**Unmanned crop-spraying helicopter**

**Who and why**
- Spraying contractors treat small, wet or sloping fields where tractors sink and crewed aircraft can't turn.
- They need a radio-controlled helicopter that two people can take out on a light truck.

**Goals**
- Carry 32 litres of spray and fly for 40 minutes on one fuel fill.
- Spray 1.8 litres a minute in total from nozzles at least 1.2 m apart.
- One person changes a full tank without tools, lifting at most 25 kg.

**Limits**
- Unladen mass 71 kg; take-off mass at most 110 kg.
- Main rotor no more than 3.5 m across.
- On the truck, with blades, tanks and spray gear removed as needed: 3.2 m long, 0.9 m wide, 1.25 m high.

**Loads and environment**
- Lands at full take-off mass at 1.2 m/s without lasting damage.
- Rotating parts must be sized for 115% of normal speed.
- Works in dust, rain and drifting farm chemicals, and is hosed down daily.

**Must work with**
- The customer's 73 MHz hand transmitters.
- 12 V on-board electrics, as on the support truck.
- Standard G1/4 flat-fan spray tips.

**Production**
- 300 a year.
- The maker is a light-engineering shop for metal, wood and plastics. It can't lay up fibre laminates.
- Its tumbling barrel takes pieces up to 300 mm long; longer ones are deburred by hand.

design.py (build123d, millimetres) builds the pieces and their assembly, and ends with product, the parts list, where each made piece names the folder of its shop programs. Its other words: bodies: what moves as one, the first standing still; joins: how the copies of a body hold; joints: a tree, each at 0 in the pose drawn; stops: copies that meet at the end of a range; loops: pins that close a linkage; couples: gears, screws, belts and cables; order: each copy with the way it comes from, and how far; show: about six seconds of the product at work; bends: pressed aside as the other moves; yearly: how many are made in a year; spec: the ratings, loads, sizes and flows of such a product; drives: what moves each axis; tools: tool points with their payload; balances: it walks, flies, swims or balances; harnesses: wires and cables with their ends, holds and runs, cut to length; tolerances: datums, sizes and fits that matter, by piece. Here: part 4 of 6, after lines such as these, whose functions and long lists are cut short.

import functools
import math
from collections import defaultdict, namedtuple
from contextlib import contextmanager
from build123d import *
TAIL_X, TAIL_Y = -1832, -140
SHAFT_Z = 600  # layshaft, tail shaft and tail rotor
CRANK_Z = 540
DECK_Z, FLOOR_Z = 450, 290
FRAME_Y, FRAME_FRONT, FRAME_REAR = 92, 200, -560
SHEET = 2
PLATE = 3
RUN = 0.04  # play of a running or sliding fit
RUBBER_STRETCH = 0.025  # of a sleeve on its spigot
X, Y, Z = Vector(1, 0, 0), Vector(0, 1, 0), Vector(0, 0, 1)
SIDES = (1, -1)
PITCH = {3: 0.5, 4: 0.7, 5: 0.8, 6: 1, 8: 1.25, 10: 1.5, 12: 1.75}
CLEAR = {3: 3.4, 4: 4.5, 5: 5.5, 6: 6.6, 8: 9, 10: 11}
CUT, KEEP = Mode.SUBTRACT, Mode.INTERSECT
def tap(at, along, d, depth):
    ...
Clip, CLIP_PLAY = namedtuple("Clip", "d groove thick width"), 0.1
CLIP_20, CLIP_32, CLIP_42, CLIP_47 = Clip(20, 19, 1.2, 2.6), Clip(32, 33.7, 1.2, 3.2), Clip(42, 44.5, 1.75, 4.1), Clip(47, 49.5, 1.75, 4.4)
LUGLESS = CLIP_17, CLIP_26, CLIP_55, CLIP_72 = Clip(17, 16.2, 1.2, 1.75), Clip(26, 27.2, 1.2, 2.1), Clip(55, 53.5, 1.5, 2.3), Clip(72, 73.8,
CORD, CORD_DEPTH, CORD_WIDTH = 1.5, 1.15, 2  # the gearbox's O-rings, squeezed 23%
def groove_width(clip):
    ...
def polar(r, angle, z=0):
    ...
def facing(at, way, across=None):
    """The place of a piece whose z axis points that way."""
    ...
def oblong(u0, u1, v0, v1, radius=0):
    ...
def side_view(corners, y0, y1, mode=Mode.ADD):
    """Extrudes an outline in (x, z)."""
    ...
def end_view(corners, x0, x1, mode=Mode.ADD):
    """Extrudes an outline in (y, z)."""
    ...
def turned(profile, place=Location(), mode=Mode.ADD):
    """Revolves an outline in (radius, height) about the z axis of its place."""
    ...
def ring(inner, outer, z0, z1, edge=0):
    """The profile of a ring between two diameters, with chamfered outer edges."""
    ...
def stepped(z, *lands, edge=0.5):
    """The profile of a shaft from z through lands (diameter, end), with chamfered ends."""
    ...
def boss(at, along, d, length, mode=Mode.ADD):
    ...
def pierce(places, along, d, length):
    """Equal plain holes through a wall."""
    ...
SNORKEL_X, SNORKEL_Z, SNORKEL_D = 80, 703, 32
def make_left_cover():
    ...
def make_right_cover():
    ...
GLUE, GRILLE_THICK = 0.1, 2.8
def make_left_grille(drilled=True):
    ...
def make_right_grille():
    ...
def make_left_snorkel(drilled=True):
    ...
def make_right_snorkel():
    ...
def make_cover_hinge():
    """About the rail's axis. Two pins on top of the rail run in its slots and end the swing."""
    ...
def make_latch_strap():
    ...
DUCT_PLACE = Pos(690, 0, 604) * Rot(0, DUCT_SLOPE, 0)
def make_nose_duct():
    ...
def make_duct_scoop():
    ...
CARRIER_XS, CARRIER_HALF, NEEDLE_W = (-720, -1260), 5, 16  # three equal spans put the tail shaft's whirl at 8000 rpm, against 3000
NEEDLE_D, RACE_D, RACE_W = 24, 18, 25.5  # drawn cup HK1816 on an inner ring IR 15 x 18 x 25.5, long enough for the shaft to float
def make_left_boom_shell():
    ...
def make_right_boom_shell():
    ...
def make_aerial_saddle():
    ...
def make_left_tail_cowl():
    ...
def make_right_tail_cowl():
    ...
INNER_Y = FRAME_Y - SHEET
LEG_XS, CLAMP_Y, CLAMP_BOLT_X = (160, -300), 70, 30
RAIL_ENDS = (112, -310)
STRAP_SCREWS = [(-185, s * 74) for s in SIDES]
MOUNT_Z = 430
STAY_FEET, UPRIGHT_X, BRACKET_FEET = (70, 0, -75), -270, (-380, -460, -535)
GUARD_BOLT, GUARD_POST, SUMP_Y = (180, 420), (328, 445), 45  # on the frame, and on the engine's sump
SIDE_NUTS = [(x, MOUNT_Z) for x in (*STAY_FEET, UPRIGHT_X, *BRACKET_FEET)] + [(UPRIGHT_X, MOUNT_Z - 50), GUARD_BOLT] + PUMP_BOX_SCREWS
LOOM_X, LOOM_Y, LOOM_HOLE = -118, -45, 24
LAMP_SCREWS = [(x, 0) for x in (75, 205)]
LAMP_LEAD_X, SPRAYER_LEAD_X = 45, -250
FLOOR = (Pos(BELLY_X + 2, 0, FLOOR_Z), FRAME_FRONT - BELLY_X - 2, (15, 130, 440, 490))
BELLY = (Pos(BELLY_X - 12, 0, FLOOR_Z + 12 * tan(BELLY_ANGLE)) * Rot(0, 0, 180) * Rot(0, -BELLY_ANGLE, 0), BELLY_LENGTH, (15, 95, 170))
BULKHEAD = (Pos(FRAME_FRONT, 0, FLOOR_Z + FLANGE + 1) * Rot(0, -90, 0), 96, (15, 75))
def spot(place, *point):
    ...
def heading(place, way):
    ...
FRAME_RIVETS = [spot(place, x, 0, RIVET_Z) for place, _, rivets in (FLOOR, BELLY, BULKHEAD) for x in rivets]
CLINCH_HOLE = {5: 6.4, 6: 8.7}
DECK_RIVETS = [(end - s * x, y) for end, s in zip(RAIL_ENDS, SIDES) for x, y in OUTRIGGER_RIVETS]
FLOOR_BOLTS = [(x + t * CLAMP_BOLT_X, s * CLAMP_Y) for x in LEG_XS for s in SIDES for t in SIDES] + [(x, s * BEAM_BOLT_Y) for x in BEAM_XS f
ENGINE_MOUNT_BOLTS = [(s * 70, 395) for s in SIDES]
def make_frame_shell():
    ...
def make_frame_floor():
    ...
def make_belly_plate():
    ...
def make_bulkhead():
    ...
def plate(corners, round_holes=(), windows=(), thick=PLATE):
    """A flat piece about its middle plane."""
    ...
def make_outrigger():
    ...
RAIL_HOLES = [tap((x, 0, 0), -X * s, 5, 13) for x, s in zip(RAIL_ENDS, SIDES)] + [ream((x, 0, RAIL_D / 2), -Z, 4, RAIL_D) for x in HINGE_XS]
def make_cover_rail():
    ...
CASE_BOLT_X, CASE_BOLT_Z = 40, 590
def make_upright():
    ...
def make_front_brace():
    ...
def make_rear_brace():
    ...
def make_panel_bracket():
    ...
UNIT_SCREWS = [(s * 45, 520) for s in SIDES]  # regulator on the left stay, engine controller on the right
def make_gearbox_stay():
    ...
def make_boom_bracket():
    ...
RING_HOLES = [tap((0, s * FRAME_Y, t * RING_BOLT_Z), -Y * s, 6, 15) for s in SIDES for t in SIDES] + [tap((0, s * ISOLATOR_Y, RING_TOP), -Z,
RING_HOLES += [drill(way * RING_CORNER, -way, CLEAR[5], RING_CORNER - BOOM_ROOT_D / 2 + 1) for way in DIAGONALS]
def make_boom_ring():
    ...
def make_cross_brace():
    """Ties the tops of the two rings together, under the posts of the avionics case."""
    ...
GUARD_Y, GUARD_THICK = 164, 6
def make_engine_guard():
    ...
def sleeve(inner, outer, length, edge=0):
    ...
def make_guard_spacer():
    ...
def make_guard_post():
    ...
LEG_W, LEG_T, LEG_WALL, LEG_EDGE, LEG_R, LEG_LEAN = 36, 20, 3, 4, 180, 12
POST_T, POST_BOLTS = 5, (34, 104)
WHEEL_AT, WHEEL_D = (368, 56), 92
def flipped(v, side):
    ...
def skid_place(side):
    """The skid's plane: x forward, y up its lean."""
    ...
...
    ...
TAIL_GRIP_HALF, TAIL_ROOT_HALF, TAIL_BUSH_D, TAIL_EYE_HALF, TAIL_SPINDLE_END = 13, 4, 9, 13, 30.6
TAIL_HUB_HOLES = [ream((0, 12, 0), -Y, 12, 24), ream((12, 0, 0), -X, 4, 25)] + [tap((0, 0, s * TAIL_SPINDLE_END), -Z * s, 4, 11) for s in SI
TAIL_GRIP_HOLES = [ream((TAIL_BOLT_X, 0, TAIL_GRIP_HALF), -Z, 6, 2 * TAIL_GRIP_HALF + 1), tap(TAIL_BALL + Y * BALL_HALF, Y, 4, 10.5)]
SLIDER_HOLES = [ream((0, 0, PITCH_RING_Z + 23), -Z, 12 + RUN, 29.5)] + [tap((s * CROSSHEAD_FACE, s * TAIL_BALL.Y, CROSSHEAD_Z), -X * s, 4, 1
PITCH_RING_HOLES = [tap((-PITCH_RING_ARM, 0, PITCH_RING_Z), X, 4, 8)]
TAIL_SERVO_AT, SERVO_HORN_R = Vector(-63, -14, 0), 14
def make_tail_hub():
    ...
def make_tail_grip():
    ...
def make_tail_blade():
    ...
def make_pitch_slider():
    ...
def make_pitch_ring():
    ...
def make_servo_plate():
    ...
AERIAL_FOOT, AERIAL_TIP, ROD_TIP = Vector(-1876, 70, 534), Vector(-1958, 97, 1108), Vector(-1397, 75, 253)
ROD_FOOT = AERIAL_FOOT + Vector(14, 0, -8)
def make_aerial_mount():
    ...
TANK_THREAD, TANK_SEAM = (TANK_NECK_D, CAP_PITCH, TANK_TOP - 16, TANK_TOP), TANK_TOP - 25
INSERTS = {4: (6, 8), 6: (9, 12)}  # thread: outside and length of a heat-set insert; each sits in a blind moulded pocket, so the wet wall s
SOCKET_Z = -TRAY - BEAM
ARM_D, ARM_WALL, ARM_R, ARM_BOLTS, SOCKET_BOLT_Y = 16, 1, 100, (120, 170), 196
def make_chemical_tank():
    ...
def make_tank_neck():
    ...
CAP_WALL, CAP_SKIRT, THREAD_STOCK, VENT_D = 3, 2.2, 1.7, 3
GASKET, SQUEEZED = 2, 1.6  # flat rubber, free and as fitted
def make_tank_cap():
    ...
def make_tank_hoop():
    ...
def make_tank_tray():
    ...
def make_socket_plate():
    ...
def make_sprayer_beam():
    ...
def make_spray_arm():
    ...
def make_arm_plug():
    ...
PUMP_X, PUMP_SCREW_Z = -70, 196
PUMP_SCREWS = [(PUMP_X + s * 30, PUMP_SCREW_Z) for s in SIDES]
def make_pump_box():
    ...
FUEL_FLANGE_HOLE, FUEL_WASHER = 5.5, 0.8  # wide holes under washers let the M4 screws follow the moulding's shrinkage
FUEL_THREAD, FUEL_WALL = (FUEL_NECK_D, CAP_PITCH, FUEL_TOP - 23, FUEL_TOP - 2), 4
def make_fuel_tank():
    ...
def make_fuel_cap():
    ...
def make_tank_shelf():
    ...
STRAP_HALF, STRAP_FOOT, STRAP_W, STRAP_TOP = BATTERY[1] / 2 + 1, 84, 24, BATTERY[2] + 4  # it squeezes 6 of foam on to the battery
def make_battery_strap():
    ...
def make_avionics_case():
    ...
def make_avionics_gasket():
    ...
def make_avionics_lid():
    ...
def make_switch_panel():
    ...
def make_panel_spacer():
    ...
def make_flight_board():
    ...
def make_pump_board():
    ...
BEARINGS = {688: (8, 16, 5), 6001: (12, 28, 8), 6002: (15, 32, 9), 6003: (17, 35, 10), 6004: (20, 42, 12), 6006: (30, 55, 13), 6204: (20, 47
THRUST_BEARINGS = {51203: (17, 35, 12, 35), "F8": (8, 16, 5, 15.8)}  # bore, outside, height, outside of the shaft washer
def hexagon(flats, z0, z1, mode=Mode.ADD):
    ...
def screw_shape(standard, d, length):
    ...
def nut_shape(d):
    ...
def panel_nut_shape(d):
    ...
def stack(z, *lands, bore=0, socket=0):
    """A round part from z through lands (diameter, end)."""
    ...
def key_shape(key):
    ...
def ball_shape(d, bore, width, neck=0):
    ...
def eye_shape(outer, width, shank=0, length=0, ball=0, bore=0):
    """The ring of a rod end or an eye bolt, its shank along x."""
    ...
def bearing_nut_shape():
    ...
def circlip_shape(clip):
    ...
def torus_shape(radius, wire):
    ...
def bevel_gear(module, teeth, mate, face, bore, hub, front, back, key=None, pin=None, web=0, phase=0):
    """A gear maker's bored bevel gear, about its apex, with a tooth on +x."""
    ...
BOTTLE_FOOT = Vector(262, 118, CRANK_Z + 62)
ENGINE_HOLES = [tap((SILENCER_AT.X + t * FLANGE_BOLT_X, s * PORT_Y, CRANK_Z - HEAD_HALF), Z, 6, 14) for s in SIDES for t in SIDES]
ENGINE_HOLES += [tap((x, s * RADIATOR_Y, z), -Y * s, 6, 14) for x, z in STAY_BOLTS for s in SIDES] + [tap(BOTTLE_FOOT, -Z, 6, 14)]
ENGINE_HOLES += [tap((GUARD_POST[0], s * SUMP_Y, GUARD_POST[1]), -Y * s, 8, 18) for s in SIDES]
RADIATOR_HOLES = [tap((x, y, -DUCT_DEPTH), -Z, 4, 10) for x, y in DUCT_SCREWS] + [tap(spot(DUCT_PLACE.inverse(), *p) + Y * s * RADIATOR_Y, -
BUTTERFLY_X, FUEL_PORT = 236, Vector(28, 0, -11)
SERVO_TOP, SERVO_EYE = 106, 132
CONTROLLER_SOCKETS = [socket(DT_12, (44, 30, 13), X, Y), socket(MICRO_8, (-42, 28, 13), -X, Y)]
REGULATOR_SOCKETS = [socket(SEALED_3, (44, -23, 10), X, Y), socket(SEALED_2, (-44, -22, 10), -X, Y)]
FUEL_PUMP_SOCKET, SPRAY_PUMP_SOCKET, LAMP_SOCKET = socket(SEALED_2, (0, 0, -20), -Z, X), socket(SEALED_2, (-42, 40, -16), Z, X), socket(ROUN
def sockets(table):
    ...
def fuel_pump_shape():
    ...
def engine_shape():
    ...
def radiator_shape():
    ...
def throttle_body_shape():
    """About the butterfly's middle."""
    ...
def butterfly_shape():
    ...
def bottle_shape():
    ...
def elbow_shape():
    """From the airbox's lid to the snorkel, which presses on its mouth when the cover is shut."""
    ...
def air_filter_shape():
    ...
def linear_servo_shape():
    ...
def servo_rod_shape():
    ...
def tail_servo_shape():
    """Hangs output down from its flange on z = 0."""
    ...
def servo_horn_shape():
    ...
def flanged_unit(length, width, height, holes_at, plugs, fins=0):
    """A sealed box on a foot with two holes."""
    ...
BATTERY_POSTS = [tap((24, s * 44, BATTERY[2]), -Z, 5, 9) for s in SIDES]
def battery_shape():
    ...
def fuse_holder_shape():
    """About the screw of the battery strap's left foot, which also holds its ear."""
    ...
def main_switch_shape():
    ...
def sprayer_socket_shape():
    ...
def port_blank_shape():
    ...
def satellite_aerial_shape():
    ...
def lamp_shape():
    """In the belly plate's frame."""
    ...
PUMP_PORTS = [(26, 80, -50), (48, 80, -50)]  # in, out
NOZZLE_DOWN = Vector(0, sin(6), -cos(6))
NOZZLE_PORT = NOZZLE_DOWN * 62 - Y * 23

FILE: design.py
def pump_shape():
    """Its foot stands against y = 0, its axis lies along x."""
    with BuildPart() as pump:
        side_view(oblong(-40, 40, -30, 8, 5), 0, 4)
        end_view([(2, -8), (36, -24), (14, -44), (2, -28)], -20, 20)
        turned([(0, -66), (24, -66, 8), (24, 10), (30, 10), (30, 62, 6), (0, 62)], Pos(0, 36, -50) * ALONG_X)
        for port in PUMP_PORTS:
            boss(port, -Y, 9, 44)
        pierce([(x - PUMP_X, 0, 0) for x, _ in PUMP_SCREWS], Y, CLEAR[5], 4)
        sockets([SPRAY_PUMP_SOCKET])
    return pump.part


def nozzle_shape():
    """The elbow on the arm's end, a drop tube, the drip stop and the tip; y runs along the arm."""
    down = NOZZLE_DOWN
    with BuildPart() as nozzle:
        boss((0, -22, 0), Y, 21, 36)
        turned([(0, -14), (5, -14), (7, -6), (7, 74), (11, 74), (11, 102), (14, 102), (14, 116), (5, 118), (4, 126), (0, 126)], facing((0, 7, 0), down))
        boss(Vector(0, 7, 0) + down * 88, -Y, 26, 32)
        boss(NOZZLE_PORT, Y, 9, 30)
        boss((0, 0, 0), -Y, ARM_D + GLUE, 22, CUT)
    return nozzle.part


def wheel_shape():
    r = WHEEL_D / 2
    with BuildPart() as wheel:
        turned([(4.05, 0.2), (10, 0.2), (10, 8), (r - 10, 8), (r - 10, 2), (r, 2, 6), (r, 19.8, 6), (r - 10, 19.8), (r - 10, 13), (10, 13), (10, 19.8), (4.05, 19.8)])
        pierce([polar(23, a) for a in range(0, 360, 72)], Z, 20, 20)
    return wheel.part


def coupling_shape():
    hubs = stack(COUPLING_PIN - 11, (30, COUPLING_PIN + 6), (42, COUPLING_PIN + 26), (30, COUPLING_PIN + 43))
    with BuildPart() as coupling:
        add(hubs)
        boss((0, 0, COUPLING_PIN - 11), Z, 15, 24, CUT)
        hexagon(SPLINE_FLATS + 0.06, COUPLING_PIN, COUPLING_PIN + 43, CUT)
        boss((-20, 0, COUPLING_PIN), X, 4, 40, CUT)
    return coupling.part


# ---------------------------------------------------------------- parts list
PIECES, SHAPES = {}, {}
AL, AL_SHEET, AL_HARD, AL_CAST = "aluminium 6061-T6", "aluminium 5052-H32", "aluminium 7075-T6", "aluminium A356"
STEEL, GEAR_STEEL, STAINLESS = "alloy steel 42CrMo4", "case-hardening steel 16MnCr5", "stainless steel 304"
BLACK, WHITE, RED, BLUE, DARK = "black paint", "white paint", "#c82840 paint", "#3f6a9a paint", "#2b2d31 anodised aluminium"
BLACK_PLASTIC, RUBBER = "black plastic", "black rubber"


def thread(male, d, pitch, start, end, axis=Z):
    return {"male": male, "d": d, "pitch": pitch, "from": axis * start, "to": axis * end}


def threads_of(features):
    return [f if isinstance(f, dict) else {"male": False, "d": f.d, "pitch": PITCH[f.d], "from": f.at, "to": f.at + f.along * f.depth} for f in features if isinstance(f, dict) or f.kind == "tap"]


def made(maker, material, finish, *threaded, **words):
    folder = maker.__name__.removeprefix("make_")
    name = folder.replace("_", " ").capitalize()
    SHAPES[name] = maker
    PIECES[name] = {"folder": folder, "material": material, "finish": finish, **({"threads": threads_of(threaded)} if threaded else {}), **words}


def bought(name, sold_as, shape, finish=None, material=None, grams=None, *threaded, **words):
    SHAPES[name] = shape
    PIECES[name] = {k: v for k, v in {"bought": sold_as, "finish": finish, "material": material, "grams": grams, "threads": threads_of(threaded), **words}.items() if v}
    return name


ROD_D, ROD_THREADS = 4, (14, 14)
ROD_GRIP = 10  # from a rod end's centre to the end of its rod
SWASH_ROD = (Vector(0, -SWASH_BALL_R, SWASH_Z), MIXER_SEATS[1] + Vector(0, BALL_HALF, BAR_Z))
STABILIZER_ROD = (Vector(HILLER_X, ARM_OUT - BALL_HALF, WASHOUT_Z), CRADLE_BALL + Z * BAR_Z)


def rod_length(a, b):
    return round((b - a).length - 2 * ROD_GRIP)


def make_swash_rod():
    return sleeve(0, ROD_D, rod_length(*SWASH_ROD))


def make_stabilizer_rod():
    return sleeve(0, ROD_D, rod_length(*STABILIZER_ROD))


def both_ends(d, length, first, last):
    return thread(True, d, PITCH[d], 0, first), thread(True, d, PITCH[d], length - last, length)

for makers, material, finish in (
    ((make_left_cover, make_right_cover), "ASA", WHITE),
    ((make_left_grille, make_right_grille, make_left_snorkel, make_right_snorkel, make_nose_duct, make_duct_scoop, make_aerial_saddle, make_avionics_case, make_avionics_lid), "ASA", BLACK_PLASTIC),
    ((make_airbox, make_airbox_lid), "PA6-GF30", BLACK_PLASTIC),
    ((make_aerial_mount,), "PA12", BLACK_PLASTIC),
    ((make_left_tail_cowl, make_right_tail_cowl), "ASA", RED),
    ((make_left_boom_shell, make_right_boom_shell), AL_SHEET, WHITE),
    ((make_conduit,), "PA6", BLACK_PLASTIC),
    ((make_frame_shell, make_frame_floor, make_belly_plate, make_bulkhead, make_outrigger, make_pump_box, make_tank_shelf, make_battery_strap, make_swash_guide, make_socket_plate, make_servo_plate, make_switch_panel), AL_SHEET, BLACK),
    ((make_cover_hinge,), AL_SHEET, DARK),
    ((make_boom_bracket, make_engine_guard, make_engine_mount, make_tail_guard, make_intake_pipe), AL, BLACK),
    ((make_upright, make_front_brace, make_rear_brace, make_panel_bracket, make_gearbox_stay, make_radiator_stay, make_cross_brace, make_take_off_quill), AL, "aluminium"),
    ((make_leg_clamp, make_guard_spacer, make_guard_post, make_mount_spacer, make_arm_plug, make_panel_spacer, make_output_quill), AL, DARK),
    ((make_leg,), AL_HARD, WHITE),
    ((make_sprayer_beam,), AL_HARD, BLACK),
    ((make_tank_hoop, make_tank_tray), AL, WHITE),
    ((make_skid, make_skid_post, make_wheel_lug), AL, BLUE),
    ((make_header, make_exhaust_flange, make_silencer_shell, make_silencer_end, make_silencer_baffle, make_tail_pipe, make_blade_bush), STAINLESS, "stainless steel"),
    ((make_spray_arm,), STAINLESS, BLACK),
    ((make_grip_sleeve, make_thrust_collar, make_spindle_spacer, make_crown_spacer, make_clutch_drum, make_sliding_spline, make_tail_shaft, make_tail_input_shaft), STEEL, "steel"),
    ((make_clutch_shoe,), "sintered steel", "steel"),
    ((make_input_shaft, make_layshaft, make_spur_wheel), GEAR_STEEL, "steel"),
    ((make_guide_spool,), "acetal (POM)", "white plastic"),
    ((make_clutch_lining,), "phenolic laminate", "#6b4a2b plastic"),
    ((make_teeter_damper, make_latch_strap, make_avionics_gasket), "rubber EPDM", RUBBER),
    ((make_flight_board, make_pump_board), "FR4", "green plastic"),
):
    for maker in makers:
        made(maker, material, finish)

made(make_cover_rail, AL, "aluminium", *RAIL_HOLES)
made(make_boom_ring, AL, DARK, *RING_HOLES)
for maker, x in zip((make_front_bearing_carrier, make_rear_bearing_carrier), CARRIER_XS):
    made(maker, AL, DARK, *carrier_holes(x))
made(make_gearcase, AL_CAST, "aluminium", *CASE_HOLES)
made(make_clutch_housing, AL_CAST, "aluminium", *BELL_HOLES)
made(make_mast_tower, AL_CAST, "aluminium", *TOWER_HOLES)
made(make_sump_cap, AL, "aluminium", *SUMP_CAP_HOLES)
made(make_take_off_shaft, STEEL, "steel", *TAKE_OFF_HOLES)
made(make_clutch_hub, STEEL, "steel", *CLUTCH_HUB_HOLES)
made(make_mast, STEEL, "blackened steel", thread(True, *MAST_THREAD))
made(make_upper_swash_ring, AL_HARD, DARK, *UPPER_SWASH_HOLES)
made(make_lower_swash_ring, AL_HARD, "#77726c anodised aluminium", *LOWER_SWASH_HOLES)
made(make_washout_base, AL_HARD, DARK, *WASHOUT_BASE_HOLES)
made(make_washout_arm, AL_HARD, DARK, *WASHOUT_ARM_HOLES)
made(make_rotor_yoke, AL_HARD, DARK)
made(make_spindle, STEEL, "steel", *SPINDLE_HOLES)
made(make_blade_grip, AL_HARD, DARK, thread(False, *GRIP_THREAD, X), *GRIP_HOLES)
made(make_grip_nut, STEEL, "blackened steel", thread(True, *GRIP_THREAD))
made(make_pitch_horn, AL_HARD, DARK, *HORN_HOLES)
made(make_main_blade, "spruce", WHITE)
made(make_root_plate, AL_HARD, WHITE)
made(make_stabilizer_cradle, AL_HARD, DARK, *CRADLE_HOLES)
made(make_seesaw, AL_HARD, DARK, *SEESAW_HOLES)
made(make_mixing_lever, AL_HARD, DARK, *MIXER_HOLES)
made(make_stabilizer_bar, STEEL, "blackened steel", thread(True, BAR_D, PITCH[BAR_D], 0, BAR_THREAD))
made(make_bar_sleeve, AL, DARK, *BAR_SLEEVE_HOLES)
made(make_paddle, "ash", BLACK)
made(make_swash_rod, STAINLESS, "stainless steel", *both_ends(ROD_D, rod_length(*SWASH_ROD), *ROD_THREADS))
made(make_stabilizer_rod, STAINLESS, "stainless steel", *both_ends(ROD_D, rod_length(*STABILIZER_ROD), *ROD_THREADS))
made(make_tail_cone, AL, DARK, *TAIL_CONE_HOLES)
made(make_tail_gearcase, AL, DARK, *TAIL_CASE_HOLES)
made(make_tail_output_shaft, STEEL, "blackened steel")
made(make_tail_hub, STEEL, "blackened steel", *TAIL_HUB_HOLES)
made(make_tail_grip, AL_HARD, DARK, *TAIL_GRIP_HOLES)
made(make_tail_blade, "G10 laminate", BLACK)
made(make_pitch_slider, AL_HARD, DARK, *SLIDER_HOLES)
made(make_pitch_ring, AL_HARD, DARK, *PITCH_RING_HOLES)
made(make_chemical_tank, "HDPE", "#e6d6a4 plastic")
made(make_tank_neck, "HDPE", "#e6d6a4 plastic", thread(True, *TANK_THREAD))
made(make_tank_cap, "HDPE", "#c8202c plastic", thread(False, *TANK_THREAD[:2], -16, 0))
made(make_fuel_tank, "HDPE", "#77797a plastic", thread(True, *FUEL_THREAD))
made(make_fuel_cap, "HDPE", BLACK_PLASTIC, thread(False, *FUEL_THREAD[:2], -16, 0))

ENGINE = "petrol motor, liquid-cooled four-stroke flat twin engine, 390 cc, 20.6 kW at 6000 rpm, with injection, 12 V starter and generator"
THROTTLE = "throttle body 34 with manifold and 12 V servo"
LINEAR_SERVO = "sealed linear servo actuator 12 V 3 A, 300 N, stroke 35, with position sensor"
TAIL_SERVO = "sealed servo 12 V 1.5 A, 3 N m, 60 degrees in 0.25 s, with horn"
ROD_END, ROD_BALL_D = "high-angle rod end M4, 32 degrees each way", 10
bought("Engine", ENGINE, engine_shape, "#b4b2aa paint", "aluminium", 15500, *ENGINE_HOLES)
bought("Crankshaft", ENGINE, lambda: keyed_shaft(stepped(187.5, (22, 213), (28, 214.8), (22, 379.8)), (CRANK_KEY,), [tap((0, 0, 187.5), Z, 6, 14)]), "steel", "steel", 570, tap((0, 0, 187.5), Z, 6, 14))
bought("Throttle body", THROTTLE, throttle_body_shape, "aluminium", "aluminium", 420)
bought("Throttle butterfly", THROTTLE, butterfly_shape, "brass", "brass", 20)
bought("Radiator", "brazed aluminium radiator 325 x 190 x 34, filled", radiator_shape, "#3a3b3d paint", "aluminium", 2300, *RADIATOR_HOLES)
bought("Coolant bottle", "coolant expansion bottle 0.25 l with pressure cap", bottle_shape, "#dfe3c0 plastic", "HDPE", 200)
bought("Intake elbow", "rubber intake elbow 30 x 36, 90 degrees", elbow_shape, RUBBER, "rubber EPDM")
bought("Air filter", "foam air filter element", air_filter_shape, "#d8a020 plastic", "foam", 15)
bought("Fuel pump", "in-tank fuel pump 12 V 3 bar with strainer and regulator, flange with four 5.5 holes", fuel_pump_shape, "aluminium", "acetal", 160)
bought("Swash servo", LINEAR_SERVO, linear_servo_shape, BLACK_PLASTIC, "aluminium", 380)
bought("Swash servo rod", LINEAR_SERVO, servo_rod_shape, "chrome", "steel", 60, tap((-BALL_HALF, 0, SERVO_EYE), -X, 4, 7))
bought("Tail servo", TAIL_SERVO, tail_servo_shape, BLACK_PLASTIC, "aluminium", 75)
bought("Tail servo horn", TAIL_SERVO, servo_horn_shape, "aluminium", "aluminium", 8, tap((SERVO_HORN_R, 0, -26), Z, 4, 7))
bought("Crown wheel", "ground bevel gear m2.5 z56", lambda: bevel_gear(BEVEL_MODULE, CROWN_TEETH, BEVEL_PINION_TEETH, BEVEL_FACE, MAST_D, 48, SHAFT_Z - COLLAR_Z, SHAFT_Z - CROWN_Z, CROWN_KEY, web=4, phase=0.5), "steel", "steel")
bought("Bevel pinion", "ground bevel gear m2.5 z16", lambda: bevel_gear(BEVEL_MODULE, BEVEL_PINION_TEETH, CROWN_TEETH, BEVEL_FACE, 16, 28, PINION_TOE, PINION_BACK, PINION_KEY), "steel", "steel")
bought("Tail bevel wheel", "ground bevel gear m1.5 z27", lambda: bevel_gear(TAIL_MODULE, TAIL_WHEEL_TEETH, TAIL_PINION_TEETH, TAIL_FACE, TAIL_SHAFT_D, 20.4, 10, -TAIL_X - NECK_CLIP_Z, pin=(TAIL_WHEEL_PIN, 4), web=2), "steel", "steel")
bought("Tail bevel pinion", "ground bevel gear m1.5 z16", lambda: bevel_gear(TAIL_MODULE, TAIL_PINION_TEETH, TAIL_WHEEL_TEETH, TAIL_FACE, 8, 16, 14.5, 33, pin=(TAIL_PINION_PIN, 3)), "steel", "steel")
bought("Freewheel", "sprag freewheel with ball bearing CSK20P, 20 x 47 x 14, 50 N m", lambda: sleeve(20, 47, FREEWHEEL_W, 0.5) - Solid.make_box(keyway_top(FREEWHEEL_KEY), 6, FREEWHEEL_W, Plane((0, -3, 0))), "steel", "steel", 110)
bought("Garter spring", "garter spring, wire 1.5, coil 7, 140 N when stretched to 86", lambda: torus_shape(GARTER_R + GARTER_D / 2, GARTER_D), "steel", "spring steel", 40)
bought("Mast nut", "bearing nut KM6 M30x1.5", bearing_nut_shape, "steel", "steel", None, thread(False, 30, 1.5, 0, 7))
bought("End washer", "shaft end washer 6.4 x 22 x 2", lambda: sleeve(6.4, 22, 2), "steel", "steel")
bought("Crank washer", "shaft end washer 6.4 x 30 x 2", lambda: sleeve(6.4, 30, 2), "steel", "steel")
bought("Flange washer", "stainless plain washer 4.3 x 9 x 0.8, ISO 7089", lambda: sleeve(4.3, 9, FUEL_WASHER), "stainless steel", "steel")
bought("Grip washer", "hardened washer 10.5 x 22 x 3", lambda: sleeve(10.5, 22, GRIP_WASHER), "steel", "steel")
bought("Spindle washer", "hardened washer 4.3 x 12 x 3", lambda: sleeve(4.3, 12, 3), "steel", "steel")
bought("Tail blade bush", "stainless spacer 6 x 9 x 16", lambda: lathed(ring(6, TAIL_BUSH_D, -8, 8, 0.3)), "stainless steel", "stainless steel")
bought("Tail root washer", "aluminium spacer 9.1 x 18 x 4", lambda: sleeve(9.1, 18, 4, 0.3), DARK, "aluminium")
bought("Drain plug", "magnetic drain plug M10 with bonded seal", lambda: stack(-8, (10, 0), (16, 5), socket=6), "steel", "steel", None, thread(True, 10, 1.5, -8, 0))
bought("Breather", "filler and breather plug M10", lambda: stack(-8, (10, 0), (15, 14), socket=6), "brass", "brass", None, thread(True, 10, 1.5, -8, 0))
bought("Coupling", "elastic shaft coupling with rubber element, bore 15 and sliding hexagon bore 12, 20 N m", coupling_shape, "blackened steel", "aluminium", 130)
bought("Needle bearing", "drawn-cup needle bearing HK1816-2RS, sealed and greased", lambda: sleeve(RACE_D + RUN, NEEDLE_D, NEEDLE_W, 0.4), "steel", "steel", 18)
bought("Needle race", "hardened and ground inner ring IR 15 x 18 x 25.5", lambda: sleeve(TAIL_SHAFT_D, RACE_D, RACE_W, 0.3), "steel", "steel", 15)
bought("Swash ball", "spherical plain bearing GE30", lambda: ball_shape(40.7, MAST_D, 22), "chrome", "steel")
bought("Swash ball seat", "spherical plain bearing GE30", lambda: eye_shape(47, 2 * BALL_SEAT_HALF, ball=40.7), "steel", "steel")
bought("Nose weight", "tungsten-filled epoxy casting resin, 11 g/cm3", nose_weight_shape, WHITE, "resin", 980)
bought("Mast boot", "rubber bellows 30 x 44 x 18", lambda: lathed([(15.3, 0), *((22 - 4 * (k % 2), 3 * k) for k in range(6)), (17, 18), (15.3, 18), *((20 - 3.5 * (k % 2), 3 * k) for k in range(5, 0, -1))]), RUBBER, "rubber")
bought("Rod end", ROD_END, lambda: eye_shape(14, 4, 7, 20, ball=ROD_BALL_D), "stainless steel", "stainless steel", None, thread(False, 4, 0.7, 8, 20, X))
bought("Rod end ball", ROD_END, lambda: ball_shape(ROD_BALL_D, 4, 2 * BALL_HALF, 5.2), "chrome", "stainless steel")
bought("Wheel", "plastic wheel 92 x 20, bore 8", wheel_shape, "#3d4a5c plastic", "PA6")
bought("Latch knob", "latch knob 5, bonded", lambda: stack(-2, (5, 0), (14, 0.9), (5, 4), (8, 6.5)), "stainless steel", "stainless steel")
for name, d in (("Tank insert", 6), ("Pump insert", 4)):
    bought(name, f"knurled heat-set insert M{d} x {INSERTS[d][1]}", functools.partial(sleeve, d, *INSERTS[d], 0.3), "brass", "brass", None, thread(False, d, PITCH[d], 0, INSERTS[d][1]))
bought("Lock pin", "ball-lock pin 5 with push button", lambda: lathed(stepped(-20, (5, 0), (5.8, 9), (11, 26), (6, 30))), "stainless steel", "stainless steel")  # drawn without its two balls
bought("Vent valve", "two-way umbrella vent valve FKM for a 3 hole, shut to liquid", lambda: stack(-1.5, (9, 0), (VENT_D, CAP_WALL), (4.2, CAP_WALL + 1.2)), RUBBER, "rubber FKM")
bought("Tank outlet", "spin-weld valved quick-coupling plug with strainer", lambda: stack(SOCKET_Z - 11, (14, -6), (26, 0), (16, 4), bore=8), "white plastic", "HDPE")
bought("Tank socket", "quick-coupling socket, panel mount, hose tail 8", lambda: lathed([(4, -34), (5, -34), (5, -20), (10, -20), (10, 0), (14, 0), (14, 12), (7.05, 12), (7.05, -12), (4, -12)]), BLACK_PLASTIC, "PP", None, thread(True, 20, 1.5, -20, 0))
bought("Spray pump", "diaphragm pump 12 V 2 A, 1 l/min at 3 bar", pump_shape, BLACK_PLASTIC, "PP", 520)
bought("Spray nozzle", "nozzle drop with elbow, drip stop and G1/4 flat-fan tip", nozzle_shape, BLACK_PLASTIC, "PA6", 70)
bought("Battery", "sealed lead battery 12 V 3.5 Ah, YTZ5S", battery_shape, BLACK_PLASTIC, "PP", 1700, *BATTERY_POSTS)
bought("Battery pad", "self-adhesive EPDM foam strip 24 x 100 x 6", lambda: plate(oblong(-STRAP_W / 2, STRAP_W / 2, -50, 50), thick=6), RUBBER, "foam")
bought("Front cover rest", "self-adhesive EPDM strip 6 x 10 x 330", lambda: plate(oblong(-165, 165, -3, 3), thick=10), RUBBER, "rubber EPDM")
bought("Rear cover rest", "self-adhesive EPDM pad 20 x 12 x 4", lambda: plate(oblong(-10, 10, -6, 6, 2), thick=4), RUBBER, "rubber EPDM")
bought("Fuse holder", "sealed four-way mini blade fuse holder with leads, fuses 15, 15, 7.5 and 5 A", fuse_holder_shape, BLACK_PLASTIC, "PA6", 45)
bought("Regulator", "rectifier regulator 14 V 15 A", lambda: flanged_unit(72, 72, 28, UNIT_SCREWS[0][0], REGULATOR_SOCKETS, fins=8), BLACK, "aluminium", 320)
bought("Engine controller", "engine control unit 12 V with starter relay", lambda: flanged_unit(72, 90, 26, UNIT_SCREWS[0][0], CONTROLLER_SOCKETS), BLACK_PLASTIC, "PBT", 300)
bought("Isolator", "rubber isolator post 18 x 30, M5 male and female", lambda: lathed([(0, -10), (2.5, -10), (2.5, 0), (9, 0), (9, 4), (7, 15), (9, 26), (9, 30), (2.5, 30), (2.5, 20), (0, 20)]), RUBBER, "steel", 22, thread(True, 5, 0.8, -10, 0), thread(False, 5, 0.8, 20, 30))
bought("Satellite aerial", "satellite receiver with aerial and compass, 5 V", satellite_aerial_shape, "#3a3f45 plastic", "ASA", 120)
bought("Whip aerial", "base-loaded whip aerial 73 MHz", lambda: stack(0, (9, 56), (6, (AERIAL_TIP - AERIAL_FOOT).length - 30), (12, (AERIAL_TIP - AERIAL_FOOT).length)), "white plastic", "PA6", 35)
bought("Ground rod", "counterpoise rod for a 73 MHz aerial", lambda: stack(0, (9, 40), (6, (ROD_TIP - ROD_FOOT).length - 30), (12, (ROD_TIP - ROD_FOOT).length)), "white plastic", "PA6", 35)
bought("Warning lamp", "amber LED warning lamp 12 V 3 W", lamp_shape, "#33302c plastic", "PC", 160)
SWITCH_BUSH = thread(True, 12, 1, -10, 0)
bought("Main switch", "sealed three-pole toggle switch 12 V 20 A", main_switch_shape, BLACK_PLASTIC, "PA6", 45, thread(True, 12, 1, -SHEET, 7))
bought("Start button", "sealed push button 12 V", lambda: stack(-24, (12, 0), (18, 3), (11, 7)), "green plastic", "PA6", 10, SWITCH_BUSH)
bought("Stop button", "sealed latching stop button 12 V 8 A", lambda: stack(-24, (12, 0), (18, 3), (20, 10)), "red plastic", "PA6", 12, SWITCH_BUSH)
bought("Sprayer socket", "sealed bulkhead receptacle, Deutsch DT 8 pins, with leads", sprayer_socket_shape, BLACK_PLASTIC, "PA6", 30, thread(True, LOOM_HOLE, 1.5, -10, 0))
bought("Port blank", "rubber blanking grommet 16 x 14", port_blank_shape, RUBBER, "rubber EPDM")
bought("Vent patch", "self-adhesive vent membrane 12 on polyester backing, IP67", lambda: sleeve(0, 12, 0.4), "white plastic", "PET")
bought("Grommet", "rubber grommet for a 24 hole", lambda: stack(-4, (27, -2), (LOOM_HOLE, 0), (29, 2), bore=18), RUBBER, "rubber")


# ---------------------------------------------------------------- assembly: each call places a copy, gives it a body and adds its step to the order
PLACES, BODIES, JOINS, STEPS, JOINTS, LOOPS = defaultdict(list), defaultdict(list, frame=[]), [], [[]], [], []
HOME = Location()


def place(name, at=HOME, body="frame", **joins):
    PLACES[name].append(at)
    copy = f"{name}-{len(PLACES[name])}"
    BODIES[body].append(copy)
    JOINS.extend([copy, other, how] for how, other in joins.items() if other)
    return copy


def step(what, way=None, travel=60, **words):
    STEPS[-1].append({"put": what, **({"from": way, "travel": travel} if way is not None else {}), **words})


def put(name, at=HOME, way=None, travel=60, body="frame", **joins):
    copy = place(name, at, body, **joins)
    step([copy], way, travel)
    return copy


@contextmanager
def aside(name, way=None, travel=60, **words):
    """What is put inside this block is built on the bench, and then fitted as one."""
    STEPS.append([])
    yield
    steps = STEPS.pop()
    STEPS[-1].append({"group": name, "steps": steps})
    step(["@" + name], way, travel, **words)


def joint(name, kind, on, at, axis, **words):
    JOINTS.append({"name": name, "type": kind, "on": on, "moves": name, "at": Vector(at), "axis": axis, **words})
    return name


def screw(d, length, at, way, body="frame", standard="ISO4762", strong=False, sunk=0):
    """Stainless against the spray; class 12.9 with zinc flake where a rotor hangs on it. Each that has no lock nut is set with a locking and sealing compound."""
    size = f"{d}x{length}" if standard == "TAPPING" else f"M{d}x{length}"
    title = "Rotor screw" if strong else {"ISO4762": "Screw", "ISO7380": "Button screw", "TAPPING": "Tapping screw"}[standard]
    grade, finish, material = ("class 12.9 zinc flake", "zinc steel", "alloy steel") if strong else ("stainless A2", "stainless steel", "stainless steel")
    return put(bought(f"{title} {size}", f"{standard} {size} {grade}", lambda: screw_shape(standard, d, length), finish, material), facing(at, way), way, length + sunk + 2, body)


def nut(d, at, way, body="frame", onward=()):
    step([place(bought(f"Nut M{d}", f"ISO10511 M{d} stainless", lambda: nut_shape(d), "stainless steel", "stainless steel"), facing(at, way), body)], path=[way * (2 * d + 2), *onward])


def panel_nut(d, pitch, at, way=-Z, path=None):
    name = bought(f"Panel nut M{d}", f"thin panel nut M{d}x{pitch}", lambda: panel_nut_shape(d), "brass", "brass", None, thread(False, d, pitch, 0, d / 4))
    step([place(name, facing(at, way))], path=path or [way * 40])


def bolt(d, length, at, way, grip, body="frame", onward=(), **words):
    screw(d, length, at, way, body, **words)
    nut(d, Vector(at) - way * grip, -way, body, onward)


def circlip(clip, at, way, travel, seat, body):
    standard = (("without lugs SW", "without lugs SB") if clip in LUGLESS else ("DIN 471", "DIN 472"))[clip.groove > clip.d]
    name = bought(f"Circlip {clip.d}", f"circlip {standard} {clip.d} x {clip.thick:g}", lambda: circlip_shape(clip), "blackened steel", "spring steel", flexible=clip.d > 30)  # the small ones snap on; the large ones are sprung with pliers
    put(name, at * Pos(0, 0, CLIP_PLAY / 2), way, travel, body, snap=seat)


def o_ring(bore, cord, at, way, travel):
    put(bought(f"O-ring {bore:g}x{cord:g}", f"ORING {bore:g}x{cord:g} FKM", lambda: torus_shape((bore + cord) / 2, cord), RUBBER, "rubber FKM"), at, way, travel)


def clinch(d, sheet, places, way):
    name = bought(f"Clinch nut M{d}", f"CLINCH M{d}", lambda: stack(-0.9, (CLINCH_HOLE[d], 0), {5: (8.7, 2), 6: (11, 4)}[d], bore=d))
    step([place(name, facing(at, way), press=sheet) for at in places], way, 8)


def rivets(places, way, body="frame", grip=2 * SHEET, d=4):
    head = [(d / 2, 0), (0.875 * d, 0), (0.55 * d, 0.45 * d), (0, 0.6 * d)]
    name = bought(f"Rivet {d}x{grip:g}", f"RIVET {d}x{grip:g}", lambda: lathed([(r, -grip - z) for r, z in head[::-1]] + head))
    step([place(name, facing(at, way), body) for at in places], way, 10)


def dowel(d, length, at, way, into, body="frame"):
    name = bought(f"Pin {d}x{length}", f"ISO2338 {d}x{length}", lambda: lathed(stepped(0, (d, length), edge=d / 10)))
    return put(name, facing(at, way), way, length + 12, body, press=into)


def key(size, shaft_place, shaft, body, onward=()):
    name = bought(f"Key {size.w}x{size.h}x{size.length}", f"parallel key DIN 6885 {size.w}x{size.h}x{size.length}", lambda: key_shape(size), "steel", "steel")
    step([place(name, shaft_place, body, press=shaft)], path=[heading(shaft_place, X) * size.h, *onward])


def bearing(number, at, way, travel, inner, outer):
    """inner and outer: the body of each ring, and the copy that it is pressed on or in. Those outside the oil are sealed and greased."""
    bore, outside, width = BEARINGS[number]  # seats are k5 and K7 between shoulders or circlips, drawn at the nominal size
    split = bore + 0.32 * (outside - bore)
    kind = {3803: "sealed double-row angular-contact ball", "NUP205": "cylindrical roller"}.get(number)
    sold_as = f"BEARING {number}" if bore < 30 and not kind else f"{kind or 'deep-groove ball'} bearing {bore} x {outside} x {width}"
    rings = [bought(f"Bearing {number} inner", sold_as, lambda: lathed([(bore / 2 + 0.3, 0), (split / 2, 0), (split / 2, width), (bore / 2 + 0.3, width), (bore / 2, width - 0.3), (bore / 2, 0.3)]), "steel", "steel"),
             bought(f"Bearing {number} outer", sold_as, lambda: sleeve(split + 0.6, outside, width, 0.3), "steel", "steel")]
    pair = [place(name, at, body, press=seat) for name, (body, seat) in zip(rings, (inner, outer))]
    step(pair, way, travel)
    return pair

def thrust_bearing(number, at, way, travel, on_shaft, in_housing):
    """The housing washer lies on z = 0; the balls and the shaft washer follow."""
    bore, outside, height, small = THRUST_BEARINGS[number]
    sold_as, washer = f"thrust ball bearing {number}, {bore} x {outside} x {height}", 0.3 * height
    housing = bought(f"Thrust washer {number}", sold_as, lambda: sleeve(bore + 0.2, outside, washer, 0.2), "steel", "steel")
    rest = bought(f"Thrust bearing {number}", sold_as, lambda: stack(washer, (small - 1, height - washer), (small, height), bore=bore), "steel", "steel")
    step([place(housing, at, in_housing), place(rest, at, on_shaft)], way, travel)


def shim(bore, outside, thick, at, way, travel, body):
    put(bought(f"Shim {bore}x{outside}", f"ground steel shim ring {bore} x {outside} x {thick:g}", lambda: sleeve(bore + 0.05, outside - 0.05, thick), "steel", "steel"), at, way, travel, body)


def lip_seal(bore, outside, at, way, travel, seat):
    a, b = bore / 2, outside / 2
    name = bought(f"Shaft seal {bore}x{outside}", f"rotary shaft seal FKM {bore}x{outside}x7", lambda: lathed([(a, 1), (a + 1.5, 0), (a + 2, 5), (b - 1.5, 5), (b - 1.5, 0), (b, 0), (b, 7), (a + 0.6, 7), (a, 2)]), RUBBER, "rubber FKM")
    put(name, at, way, travel, press=seat)


def tube_plug(d, wall, at, way, tube, body="frame"):
    put(bought(f"Tube plug {d}", f"ribbed tube plug {d} x {wall}", lambda: stack(-8, (d - 2 * wall + 0.3, 0), (d - 0.5, 1.5)), RUBBER, "TPE"), facing(at, way), way, 12, body, press=tube)


def bush(bore, outside, length, at, way, lever, body):
    name = bought(f"Bush {bore}x{outside}", f"plain bearing bush {bore}x{outside}x{length}", lambda: sleeve(bore + RUN, outside, length, 0.2), "bronze", "bronze")
    return put(name, facing(at, way), way, length + 4, body, press=lever)


def shoulder_screw(d, length, m, tail, seat, way, body, head=None):
    """seat: where its shoulder bears."""
    across, high = head or (d + 4, 4)
    shape = lambda: stack(-tail, (m, 0), (d, length), (across, length + high), socket=min(m - 1, max(5, d / 2)))
    name = bought(f"Shoulder screw {d}x{length}", f"shoulder screw {d}x{length}, thread M{m}x{tail}, class 12.9", shape, "blackened steel", "alloy steel", None, thread(True, m, PITCH[m], -tail, 0))
    return put(name, facing(seat, way), way, length + tail + 2, body)


def rod_end(at, axis, toward, link_body, ball_body):
    along = (toward - at).normalized()
    step([place("Rod end", facing(at, axis - along * axis.dot(along), along), link_body), place("Rod end ball", facing(at, axis), ball_body)], -along, 16)


def link(name, first, second, way, rod=None):
    """A rod between two rod ends; each end is (centre, the way its screw's head points, body). It is set to length, and locked with compound."""
    a, b = first[0], second[0]
    along, length = (b - a).normalized(), rod_length(a, b)
    rod_place = facing((a + b - along * length) / 2, along if rod else -along)
    with aside(name, way, 14):
        put(rod or bought(f"Stud M4x{length}", f"ROD M4x{length}", lambda: stack(-length, (4, 0))), rod_place, body=name)
        rod_end(a, first[1], b, name, first[2])
        rod_end(b, second[1], a, name, second[2])
    joint(name, "ball", first[2], a, along)
    LOOPS.append({"between": [name, second[2]], "at": b, "axis": second[1], "type": "ball"})


def ball_screw(at, axis, body):
    screw(4, 18, at + axis * BALL_HALF, axis, body, strong=True)


def hinged_link(name, pivot, axis, on, end, way):
    """An eye bolt that swings on a shoulder screw, with a rod end on its thread."""
    along, length = (end[0] - pivot).normalized(), round((end[0] - pivot).length - ROD_GRIP)
    eye = bought(f"Eye bolt M4x{length}", f"eye bolt with bush, M4x{length}, eye 5", lambda: eye_shape(11, 7.6, 4, length, bore=5 + RUN), "blackened steel", "steel", None, thread(True, 4, 0.7, 10, length, X))
    with aside(name, way, 16):
        put(eye, facing(pivot, axis, along), body=name)
        rod_end(end[0], end[1], pivot, name, end[2])
    shoulder_screw(5, 8, 4, 7, pivot - axis * 4, axis, on)
    joint(name, "hinge", on, pivot, axis)
    LOOPS.append({"between": [name, end[2]], "at": end[0], "axis": end[1], "type": "ball"})
    return end


def on_side(y):
    """The place of a plate drawn in the side view, its middle plane at y."""
    return Pos(0, y, 0) * Plane.XZ.location


def grommet(at, way, sheet):
    return put("Grommet", facing(at, way), way, 10, snap=sheet)


def screw_on_cap(name, neck, bore, rim, body="frame"):
    at, outside = rim * Pos(0, 0, SQUEEZED), neck - 5
    put(bought(f"{name} seal", f"flat sealing ring FKM {bore} x {outside} x {GASKET}", lambda: sleeve(bore, outside, GASKET), RUBBER, "rubber FKM"), at * Pos(0, 0, -GASKET), Z, 10, body)
    with aside(f"{name.lower()} on {body}", Z, 35):
        put("Vent valve", at * Pos(neck / 4, 0, 0), -Z, 35, body, snap=put(name, at, body=body))


def hose_coupler(first, second, at, way, spigot, pipe):
    """at: the step between its two bores; the first grips the spigot, which points that way."""
    half = lambda d, s: [(max(first, second) / 2 + 3, s * 2), (d / 2 + 3.8, s * 3), (d / 2 + 3.8, s * 11), (d / 2 + 3, s * 11), (d / 2 + 3, s * 12), (d / 2 * (1 - RUBBER_STRETCH), s * 12), (d / 2 * (1 - RUBBER_STRETCH), 0)]
    name = bought(f"Hose coupler {first}x{second}", f"reducing FKM sleeve {first} to {second} with two band clamps", lambda: lathed(half(first, -1) + half(second, 1)[::-1]), RUBBER, "rubber FKM")
    coupler = put(name, facing(at, way), way, 30, press=spigot)
    JOINS.append([coupler, pipe, "press"])  # stretched over both; its band clamps, drawn as part of it, then squeeze it


HANDS = {1: "left", -1: "right"}


def fit_frame():
    shell = put("Frame shell")
    for s in SIDES:
        clinch(6, shell, [(x, s * INNER_Y, z) for x, z in SIDE_NUTS], -Y * s)
    clinch(5, shell, [(x, y, DECK_Z - SHEET) for x, y in STRAP_SCREWS], -Z)
    for end, turn in zip(RAIL_ENDS, (0, 180)):
        put("Outrigger", Pos(end, 0, DECK_Z) * Rot(0, 0, turn), Z)
    rivets([(x, y, DECK_Z + SHEET) for x, y in DECK_RIVETS], Z)
    with aside("bulkhead", X):
        clinch(6, put("Bulkhead", BULKHEAD[0]), [(FRAME_FRONT - SHEET, y, z) for y, z in ENGINE_MOUNT_BOLTS], -X)
    with aside("floor", -Z):
        floor = put("Frame floor", FLOOR[0])
        clinch(6, floor, [(x, y, FLOOR_Z + SHEET) for x, y in FLOOR_BOLTS], Z)
        grommet((SPRAYER_LEAD_X, 0, FLOOR_Z), -Z, floor)
    with aside("belly", heading(BELLY[0], -Z)):
        belly = put("Belly plate", BELLY[0])
        clinch(5, belly, [spot(BELLY[0], x, y, SHEET) for x, y in LAMP_SCREWS], heading(BELLY[0], Z))
        grommet(spot(BELLY[0], LAMP_LEAD_X, 0, 0), heading(BELLY[0], -Z), belly)
    for s in SIDES:
        rivets([p + Y * s * FRAME_Y for p in FRAME_RIVETS], Y * s)
    grommet((LOOM_X, LOOM_Y, DECK_Z), Z, shell)


def fit_landing_gear():
    for x in LEG_XS:
        put("Leg", Pos(x, 0, 0), -Z)
        for s in SIDES:
            put("Leg clamp", on_side(s * CLAMP_Y) * Pos(x, FLOOR_Z), -Z, 40)
            for t in SIDES:
                screw(6, 18, (x + t * CLAMP_BOLT_X, s * CLAMP_Y, FLOOR_Z - CLAMP_EAR), -Z)
    for s in SIDES:
        plane, out = skid_place(s), flipped(LEG_OUT, s)
        with aside(f"{HANDS[s]} skid", -out, 30):
            skid = put("Skid", plane)
            for x in LEG_XS:
                post = put("Skid post", plane * Pos(x, 0, 0), out, 30, weld=skid)  # TIG
            put("Wheel lug", plane, X, weld=skid)
        for x in LEG_XS:
            for v in POST_BOLTS:
                bolt(6, 16, spot(plane, x, v, 0) + out * (LEG_WALL + POST_T / 2), out, LEG_WALL + POST_T, sunk=LEG_T)
        axle = spot(plane, *WHEEL_AT, 0) + out * POST_T / 2
        put("Wheel", facing(axle, out), out, body=joint(f"{HANDS[s]} wheel", "hinge", "frame", axle + out * 10, out))
        shoulder_screw(8, 20, 6, 14, axle, out, "frame")
        nut(6, axle - out * POST_T, -out)


def fit_pinion(shaft_place, shaft, body):
    toe = heading(shaft_place, -Z)
    key(PINION_KEY, shaft_place, shaft, body, (toe * 40,))
    put("Bevel pinion", shaft_place, toe, 40, body)
    put("End washer", shaft_place * Pos(0, 0, PINION_TOE - 2), toe, 10, body)
    screw(6, 12, spot(shaft_place, 0, 0, PINION_TOE - 2), toe, body)


LAY_TURN, INPUT_TURN = LAY_PLACE * Rot(0, 0, -90), INPUT_PLACE * Rot(0, 0, 180 / PINION_TEETH)


def fit_gearbox():
    rotor = joint("main rotor", "hinge", "frame", (0, 0, UPPER_BEARING_Z), -Z)
    lay, drive, tail = joint("layshaft", "hinge", "frame", (110, 0, SHAFT_Z), X), joint("input shaft", "hinge", "frame", (110, 0, CRANK_Z), X), joint("take-off", "hinge", "frame", (-100, 0, SHAFT_Z), X)
    with aside("power unit", Z, 200):
        case = put("Gearcase")
        with aside("mast", Z, 180):
            mast = put("Mast", body=rotor)
            key(CROWN_KEY, HOME, mast, rotor)
            put("Crown wheel", facing((0, 0, SHAFT_Z), -Z, X), -Z, 110, rotor, press=mast)  # shrunk on; the key alone would bear 99 MPa
            put("Crown spacer", HOME, -Z, 60, rotor)
        bearing(6206, Pos(0, 0, LOWER_BEARING_Z), -Z, 40, (rotor, mast), ("frame", case))
        put("Mast nut", Pos(0, 0, LOWER_BEARING_Z - 7), -Z, 20, rotor)  # carries the lift; set with high-strength locking compound
        with aside("sump cap", -Z, 20):
            put("Sump cap", Pos(0, 0, CASE_FOOT))
            o_ring(SUMP_SEAL_D, CORD, Pos(0, 0, CASE_FOOT - CORD_DEPTH + CORD / 2), Z, 10)
        for p in CAP_SCREWS:
            screw(5, 16, p + Z * (CASE_FOOT - 7), -Z)
        put("Drain plug", facing((0, 0, CASE_FOOT - 20), -Z), -Z, 12)
        with aside("spur stage", X, 70):  # the wheel lies between the input shaft's bearings, so both shafts go in together, in mesh
            with aside("layshaft"):
                shaft = put("Layshaft", LAY_TURN, body=lay)
                bearing("NUP205", LAY_PLACE * Pos(0, 0, PINION_BACK), X, 65, (lay, shaft), ("frame", case))
                key(WHEEL_KEY, LAY_TURN, shaft, lay)
                put("Spur wheel", LAY_TURN, X, 50, lay, press=shaft)
                shim(20, 28, 3, LAY_PLACE * Pos(0, 0, 122), X, 20, lay)
                bearing(6204, LAY_PLACE * Pos(0, 0, 125), X, 20, (lay, shaft), ("frame", "Clutch housing-1"))
            with aside("input shaft", -Z, 30):
                shaft = put("Input shaft", INPUT_TURN, body=drive)
                bearing(6204, INPUT_PLACE * Pos(0, 0, 82), -X, 20, (drive, shaft), ("frame", case))
                bearing(6204, INPUT_PLACE * Pos(0, 0, 125), X, 70, (drive, shaft), ("frame", "Clutch housing-1"))
        for y, z in BELL_DOWELS:
            dowel(6, 28, (CASE_FRONT - 8, y, z), X, case)  # they guide the housing before it meets the bearings
        bell = put("Clutch housing", HOME, X, 100)  # on anaerobic flange sealant
        for y, z in BELL_SCREWS:
            screw(6, 60 if z > SHAFT_Z else 65, (BELL_BACK if z > SHAFT_Z else BELL_FLOOR, y, z), X)
        lip_seal(20, 35, INPUT_PLACE * Pos(0, 0, 142), X, 90, bell)
        circlip(CLIP_20, INPUT_TURN * Pos(0, 0, FREEWHEEL_CLIPS[0]), X, 80, shaft, drive)
        key(FREEWHEEL_KEY, INPUT_TURN, shaft, drive)
        with aside("clutch drum", X, 80):
            drum = put("Clutch drum", INPUT_TURN, body=drive)  # one body with the shaft, which overruns it when the engine stops
            circlip(CLIP_47, INPUT_TURN * Pos(0, 0, DRUM_CLIP_Z), -X, 20, drum, drive)
            for z, s in zip(FREEWHEEL_ZS, SIDES):
                JOINS.append([put("Freewheel", INPUT_TURN * Pos(0, 0, z), -X * s, 45, drive, press=drum), shaft, "press"])
        circlip(CLIP_20, INPUT_TURN * Pos(0, 0, FREEWHEEL_CLIPS[1]), X, 45, shaft, drive)
        with aside("tail take-off", -X, 60):
            quill = put("Take off quill", AFT_PLACE)
            with aside("take-off shaft", X, 90):
                shaft = put("Take off shaft", AFT_PLACE, body=tail)
                bearing(6004, AFT_PLACE * Pos(0, 0, 83), X, 50, (tail, shaft), ("frame", quill))
                bearing(6004, AFT_PLACE * Pos(0, 0, 103), -X, 60, (tail, shaft), ("frame", quill))
            circlip(CLIP_42, AFT_PLACE * Pos(0, 0, 83 - groove_width(CLIP_42)), X, 40, quill, "frame")
            fit_pinion(AFT_PLACE, shaft, tail)
            o_ring(47.5, CORD, AFT_PLACE * Pos(0, 0, QUILL_SEAL_Z), X, 50)
            lip_seal(20, 32, AFT_PLACE * Pos(0, 0, 117), -X, 40, quill)
        for p in QUILL_SCREWS:
            screw(5, 16, spot(AFT_PLACE, p.X, p.Y, 96), -X)
        coupling = put("Coupling", AFT_PLACE, -X, 40, tail)
        dowel(4, 30, spot(AFT_PLACE, -15, 0, COUPLING_PIN), Y, coupling, tail)
        for x, y in LID_DOWELS:
            dowel(6, 16, (x, y, CASE_TOP - 8), Z, case)
        tower = put("Mast tower", HOME, Z, 440)  # on anaerobic flange sealant
        for x, y in LID_SCREWS:
            screw(5, 16, (x, y, LID_TOP), Z)
        bearing(6006, Pos(0, 0, UPPER_BEARING_Z), Z, 360, (rotor, mast), ("frame", tower))
        lip_seal(30, 55, Pos(0, 0, TOWER_TOP - 6.5), Z, 350, tower)
        put("Breather", Pos(*BREATHER_AT, LID_TOP), Z, 15)
    for s in SIDES:
        with aside(f"{HANDS[s]} stay", Y * s):
            clinch(5, put("Gearbox stay", on_side(s * (FRAME_Y + PLATE / 2))), [(x, s * FRAME_Y, z) for x, z in UNIT_SCREWS], -Y * s)
        for t in SIDES:
            screw(8, 16, (t * CASE_BOLT_X, s * (FRAME_Y + PLATE), CASE_BOLT_Z), Y * s)
        for x in STAY_FEET[:2]:
            screw(6, 12, (x, s * (FRAME_Y + PLATE), MOUNT_Z), Y * s)


def fit_engine():
    crank = joint("crankshaft", "hinge", "frame", (CYLINDER_X, 0, CRANK_Z), X)
    with aside("engine", X, 80):
        engine, shaft = place("Engine"), place("Crankshaft", INPUT_PLACE, crank)
        step([engine, shaft])
        key(CRANK_KEY, INPUT_PLACE, shaft, crank)
        put("Clutch hub", INPUT_PLACE, -X, 40, crank)
        put("Crank washer", INPUT_PLACE * Pos(0, 0, 185), -X, 10, crank)
        screw(6, 12, spot(INPUT_PLACE, 0, 0, 185), -X, crank, "ISO7380")
        put("Garter spring", INPUT_PLACE * Pos(0, 0, SHOE_ZS[1] + 0.1 - GARTER_D / 2), -X, 30, crank)
        for hole, a in zip(CLUTCH_HUB_HOLES, (0, 120, 240)):
            shoe = put("Clutch shoe", INPUT_PLACE * Rot(0, 0, a), -X, 30, crank)
            put("Clutch lining", INPUT_PLACE * Rot(0, 0, a), -X, 30, crank, glue=shoe)
            shoulder_screw(8, 16, 6, 8, spot(INPUT_PLACE, hole.at.X, hole.at.Y, 205), -X, crank)
    lugs = ENGINE_FACE + ENGINE_LUG
    step([place("Mount spacer", facing((FRAME_FRONT, y, z), X)) for y, z in ENGINE_MOUNT_BOLTS], X)
    put("Engine mount", Pos(lugs + ENGINE_MOUNT / 2, 0, 0) * ALONG_X, -Z, 130)
    for y, z in ENGINE_BOLTS:
        screw(8, 25 if z > CRANK_Z else 30, (lugs + ENGINE_MOUNT * (z < CRANK_Z), y, z), X)
    for y, z in ENGINE_MOUNT_BOLTS:
        screw(6, 40, (lugs + ENGINE_MOUNT, y, z), X)
    sides = [Rot(0, 0, 0), Rot(0, 0, 180)]
    with aside("exhaust", -Z, 40):  # TIG welded in a jig
        shell = put("Silencer shell", Pos(SILENCER_AT))
        for s, turn in zip(SIDES, sides):
            put("Silencer baffle", facing(SILENCER_AT + Y * s * 60, Y * s), Y * s, 100, weld=shell)
            put("Silencer end", facing(SILENCER_AT + Y * s * SILENCER_HALF, Y * s), Y * s, weld=shell)
            header = put("Header", Pos(SILENCER_AT.X, 0, 0) * turn, Z, 30, weld=shell)
            put("Exhaust flange", Pos(SILENCER_AT.X, s * PORT_Y, CRANK_Z - HEAD_HALF - PLATE / 2), Z, 40, weld=header)
        put("Tail pipe", facing(SILENCER_AT + OUTLET_WAY * 40, OUTLET_WAY), OUTLET_WAY, weld=shell)
    for hole in ENGINE_HOLES[:4]:
        screw(6, 16, hole.at - Z * PLATE, -Z)
    for k, s in enumerate(SIDES, 1):
        hose_coupler(SPIGOT_D, INTAKE_D, (CYLINDER_X, s * PORT_Y, SPIGOT_Z), Z, engine, f"Intake pipe-{k}")
    with aside("intake", Z, 50):
        at = Pos(BUTTERFLY_X, 0, PLENUM_Z)
        body = place("Throttle body", at)
        step([body, place("Throttle butterfly", at, joint("throttle", "hinge", "frame", at.position, Z, range=[-40, 40]))])
        for k, (s, turn) in enumerate(zip(SIDES, sides), 1):
            hose_coupler(SPIGOT_D, INTAKE_D, (CYLINDER_X, s * TEE_HALF, PLENUM_Z), Y * s, body, f"Intake pipe-{k}")
            put("Intake pipe", Pos(CYLINDER_X, 0, 0) * turn, Y * s, 30)
        hose_coupler(THROTTLE_D, THROTTLE_D + 6, (AIRBOX_X[1] + AIRBOX_NECK + GATE_ROOM, 0, PLENUM_Z), -X, body, "Airbox-1")
    with aside("airbox", -X, 30):
        put("Air filter", HOME, -X, 20, press=put("Airbox"))  # foam, squeezed between the tapering walls
        lid = put("Airbox lid", HOME, -X, 20)
        for y, z in AIRBOX_SCREWS:
            bolt(4, 16, (AIRBOX_SPLIT - EAR, y, z), -X, 2 * EAR)
    for s in SIDES:
        step([place("Intake elbow", Pos(0, 0, SNORKEL_Z) * Rot(90 - 90 * s, 0, 0), press=lid)], path=[-X * 9, Y * s * 120])
    put("Coolant bottle", Pos(BOTTLE_FOOT), Z)
    screw(6, 16, BOTTLE_FOOT + Z * 4, Z)
    for s in SIDES:
        put("Radiator stay", on_side(s * (RADIATOR_Y + PLATE / 2)), X, 40)
        for x, z in STAY_BOLTS:
            screw(6, 16, (x, s * (RADIATOR_Y + PLATE), z), Y * s)
    put("Radiator", DUCT_PLACE, heading(DUCT_PLACE, Z))
    for s in SIDES:
        for p in RADIATOR_BOLTS:
            screw(6, 12, p + Y * s * (RADIATOR_Y + PLATE), Y * s)
        step([place(name, facing((x, s * y, z), Y * s)) for name, (x, z), y in (("Guard spacer", GUARD_BOLT, FRAME_Y), ("Guard post", GUARD_POST, SUMP_Y))], Y * s, 130)
        put("Engine guard", on_side(s * (GUARD_Y + GUARD_THICK / 2)), Y * s)
        for d, length, (x, z) in ((6, 90, GUARD_BOLT), (8, 140, GUARD_POST)):
            screw(d, length, (x, s * (GUARD_Y + GUARD_THICK), z), Y * s)


SERVOS = ("rear servo", "left servo", "right servo")
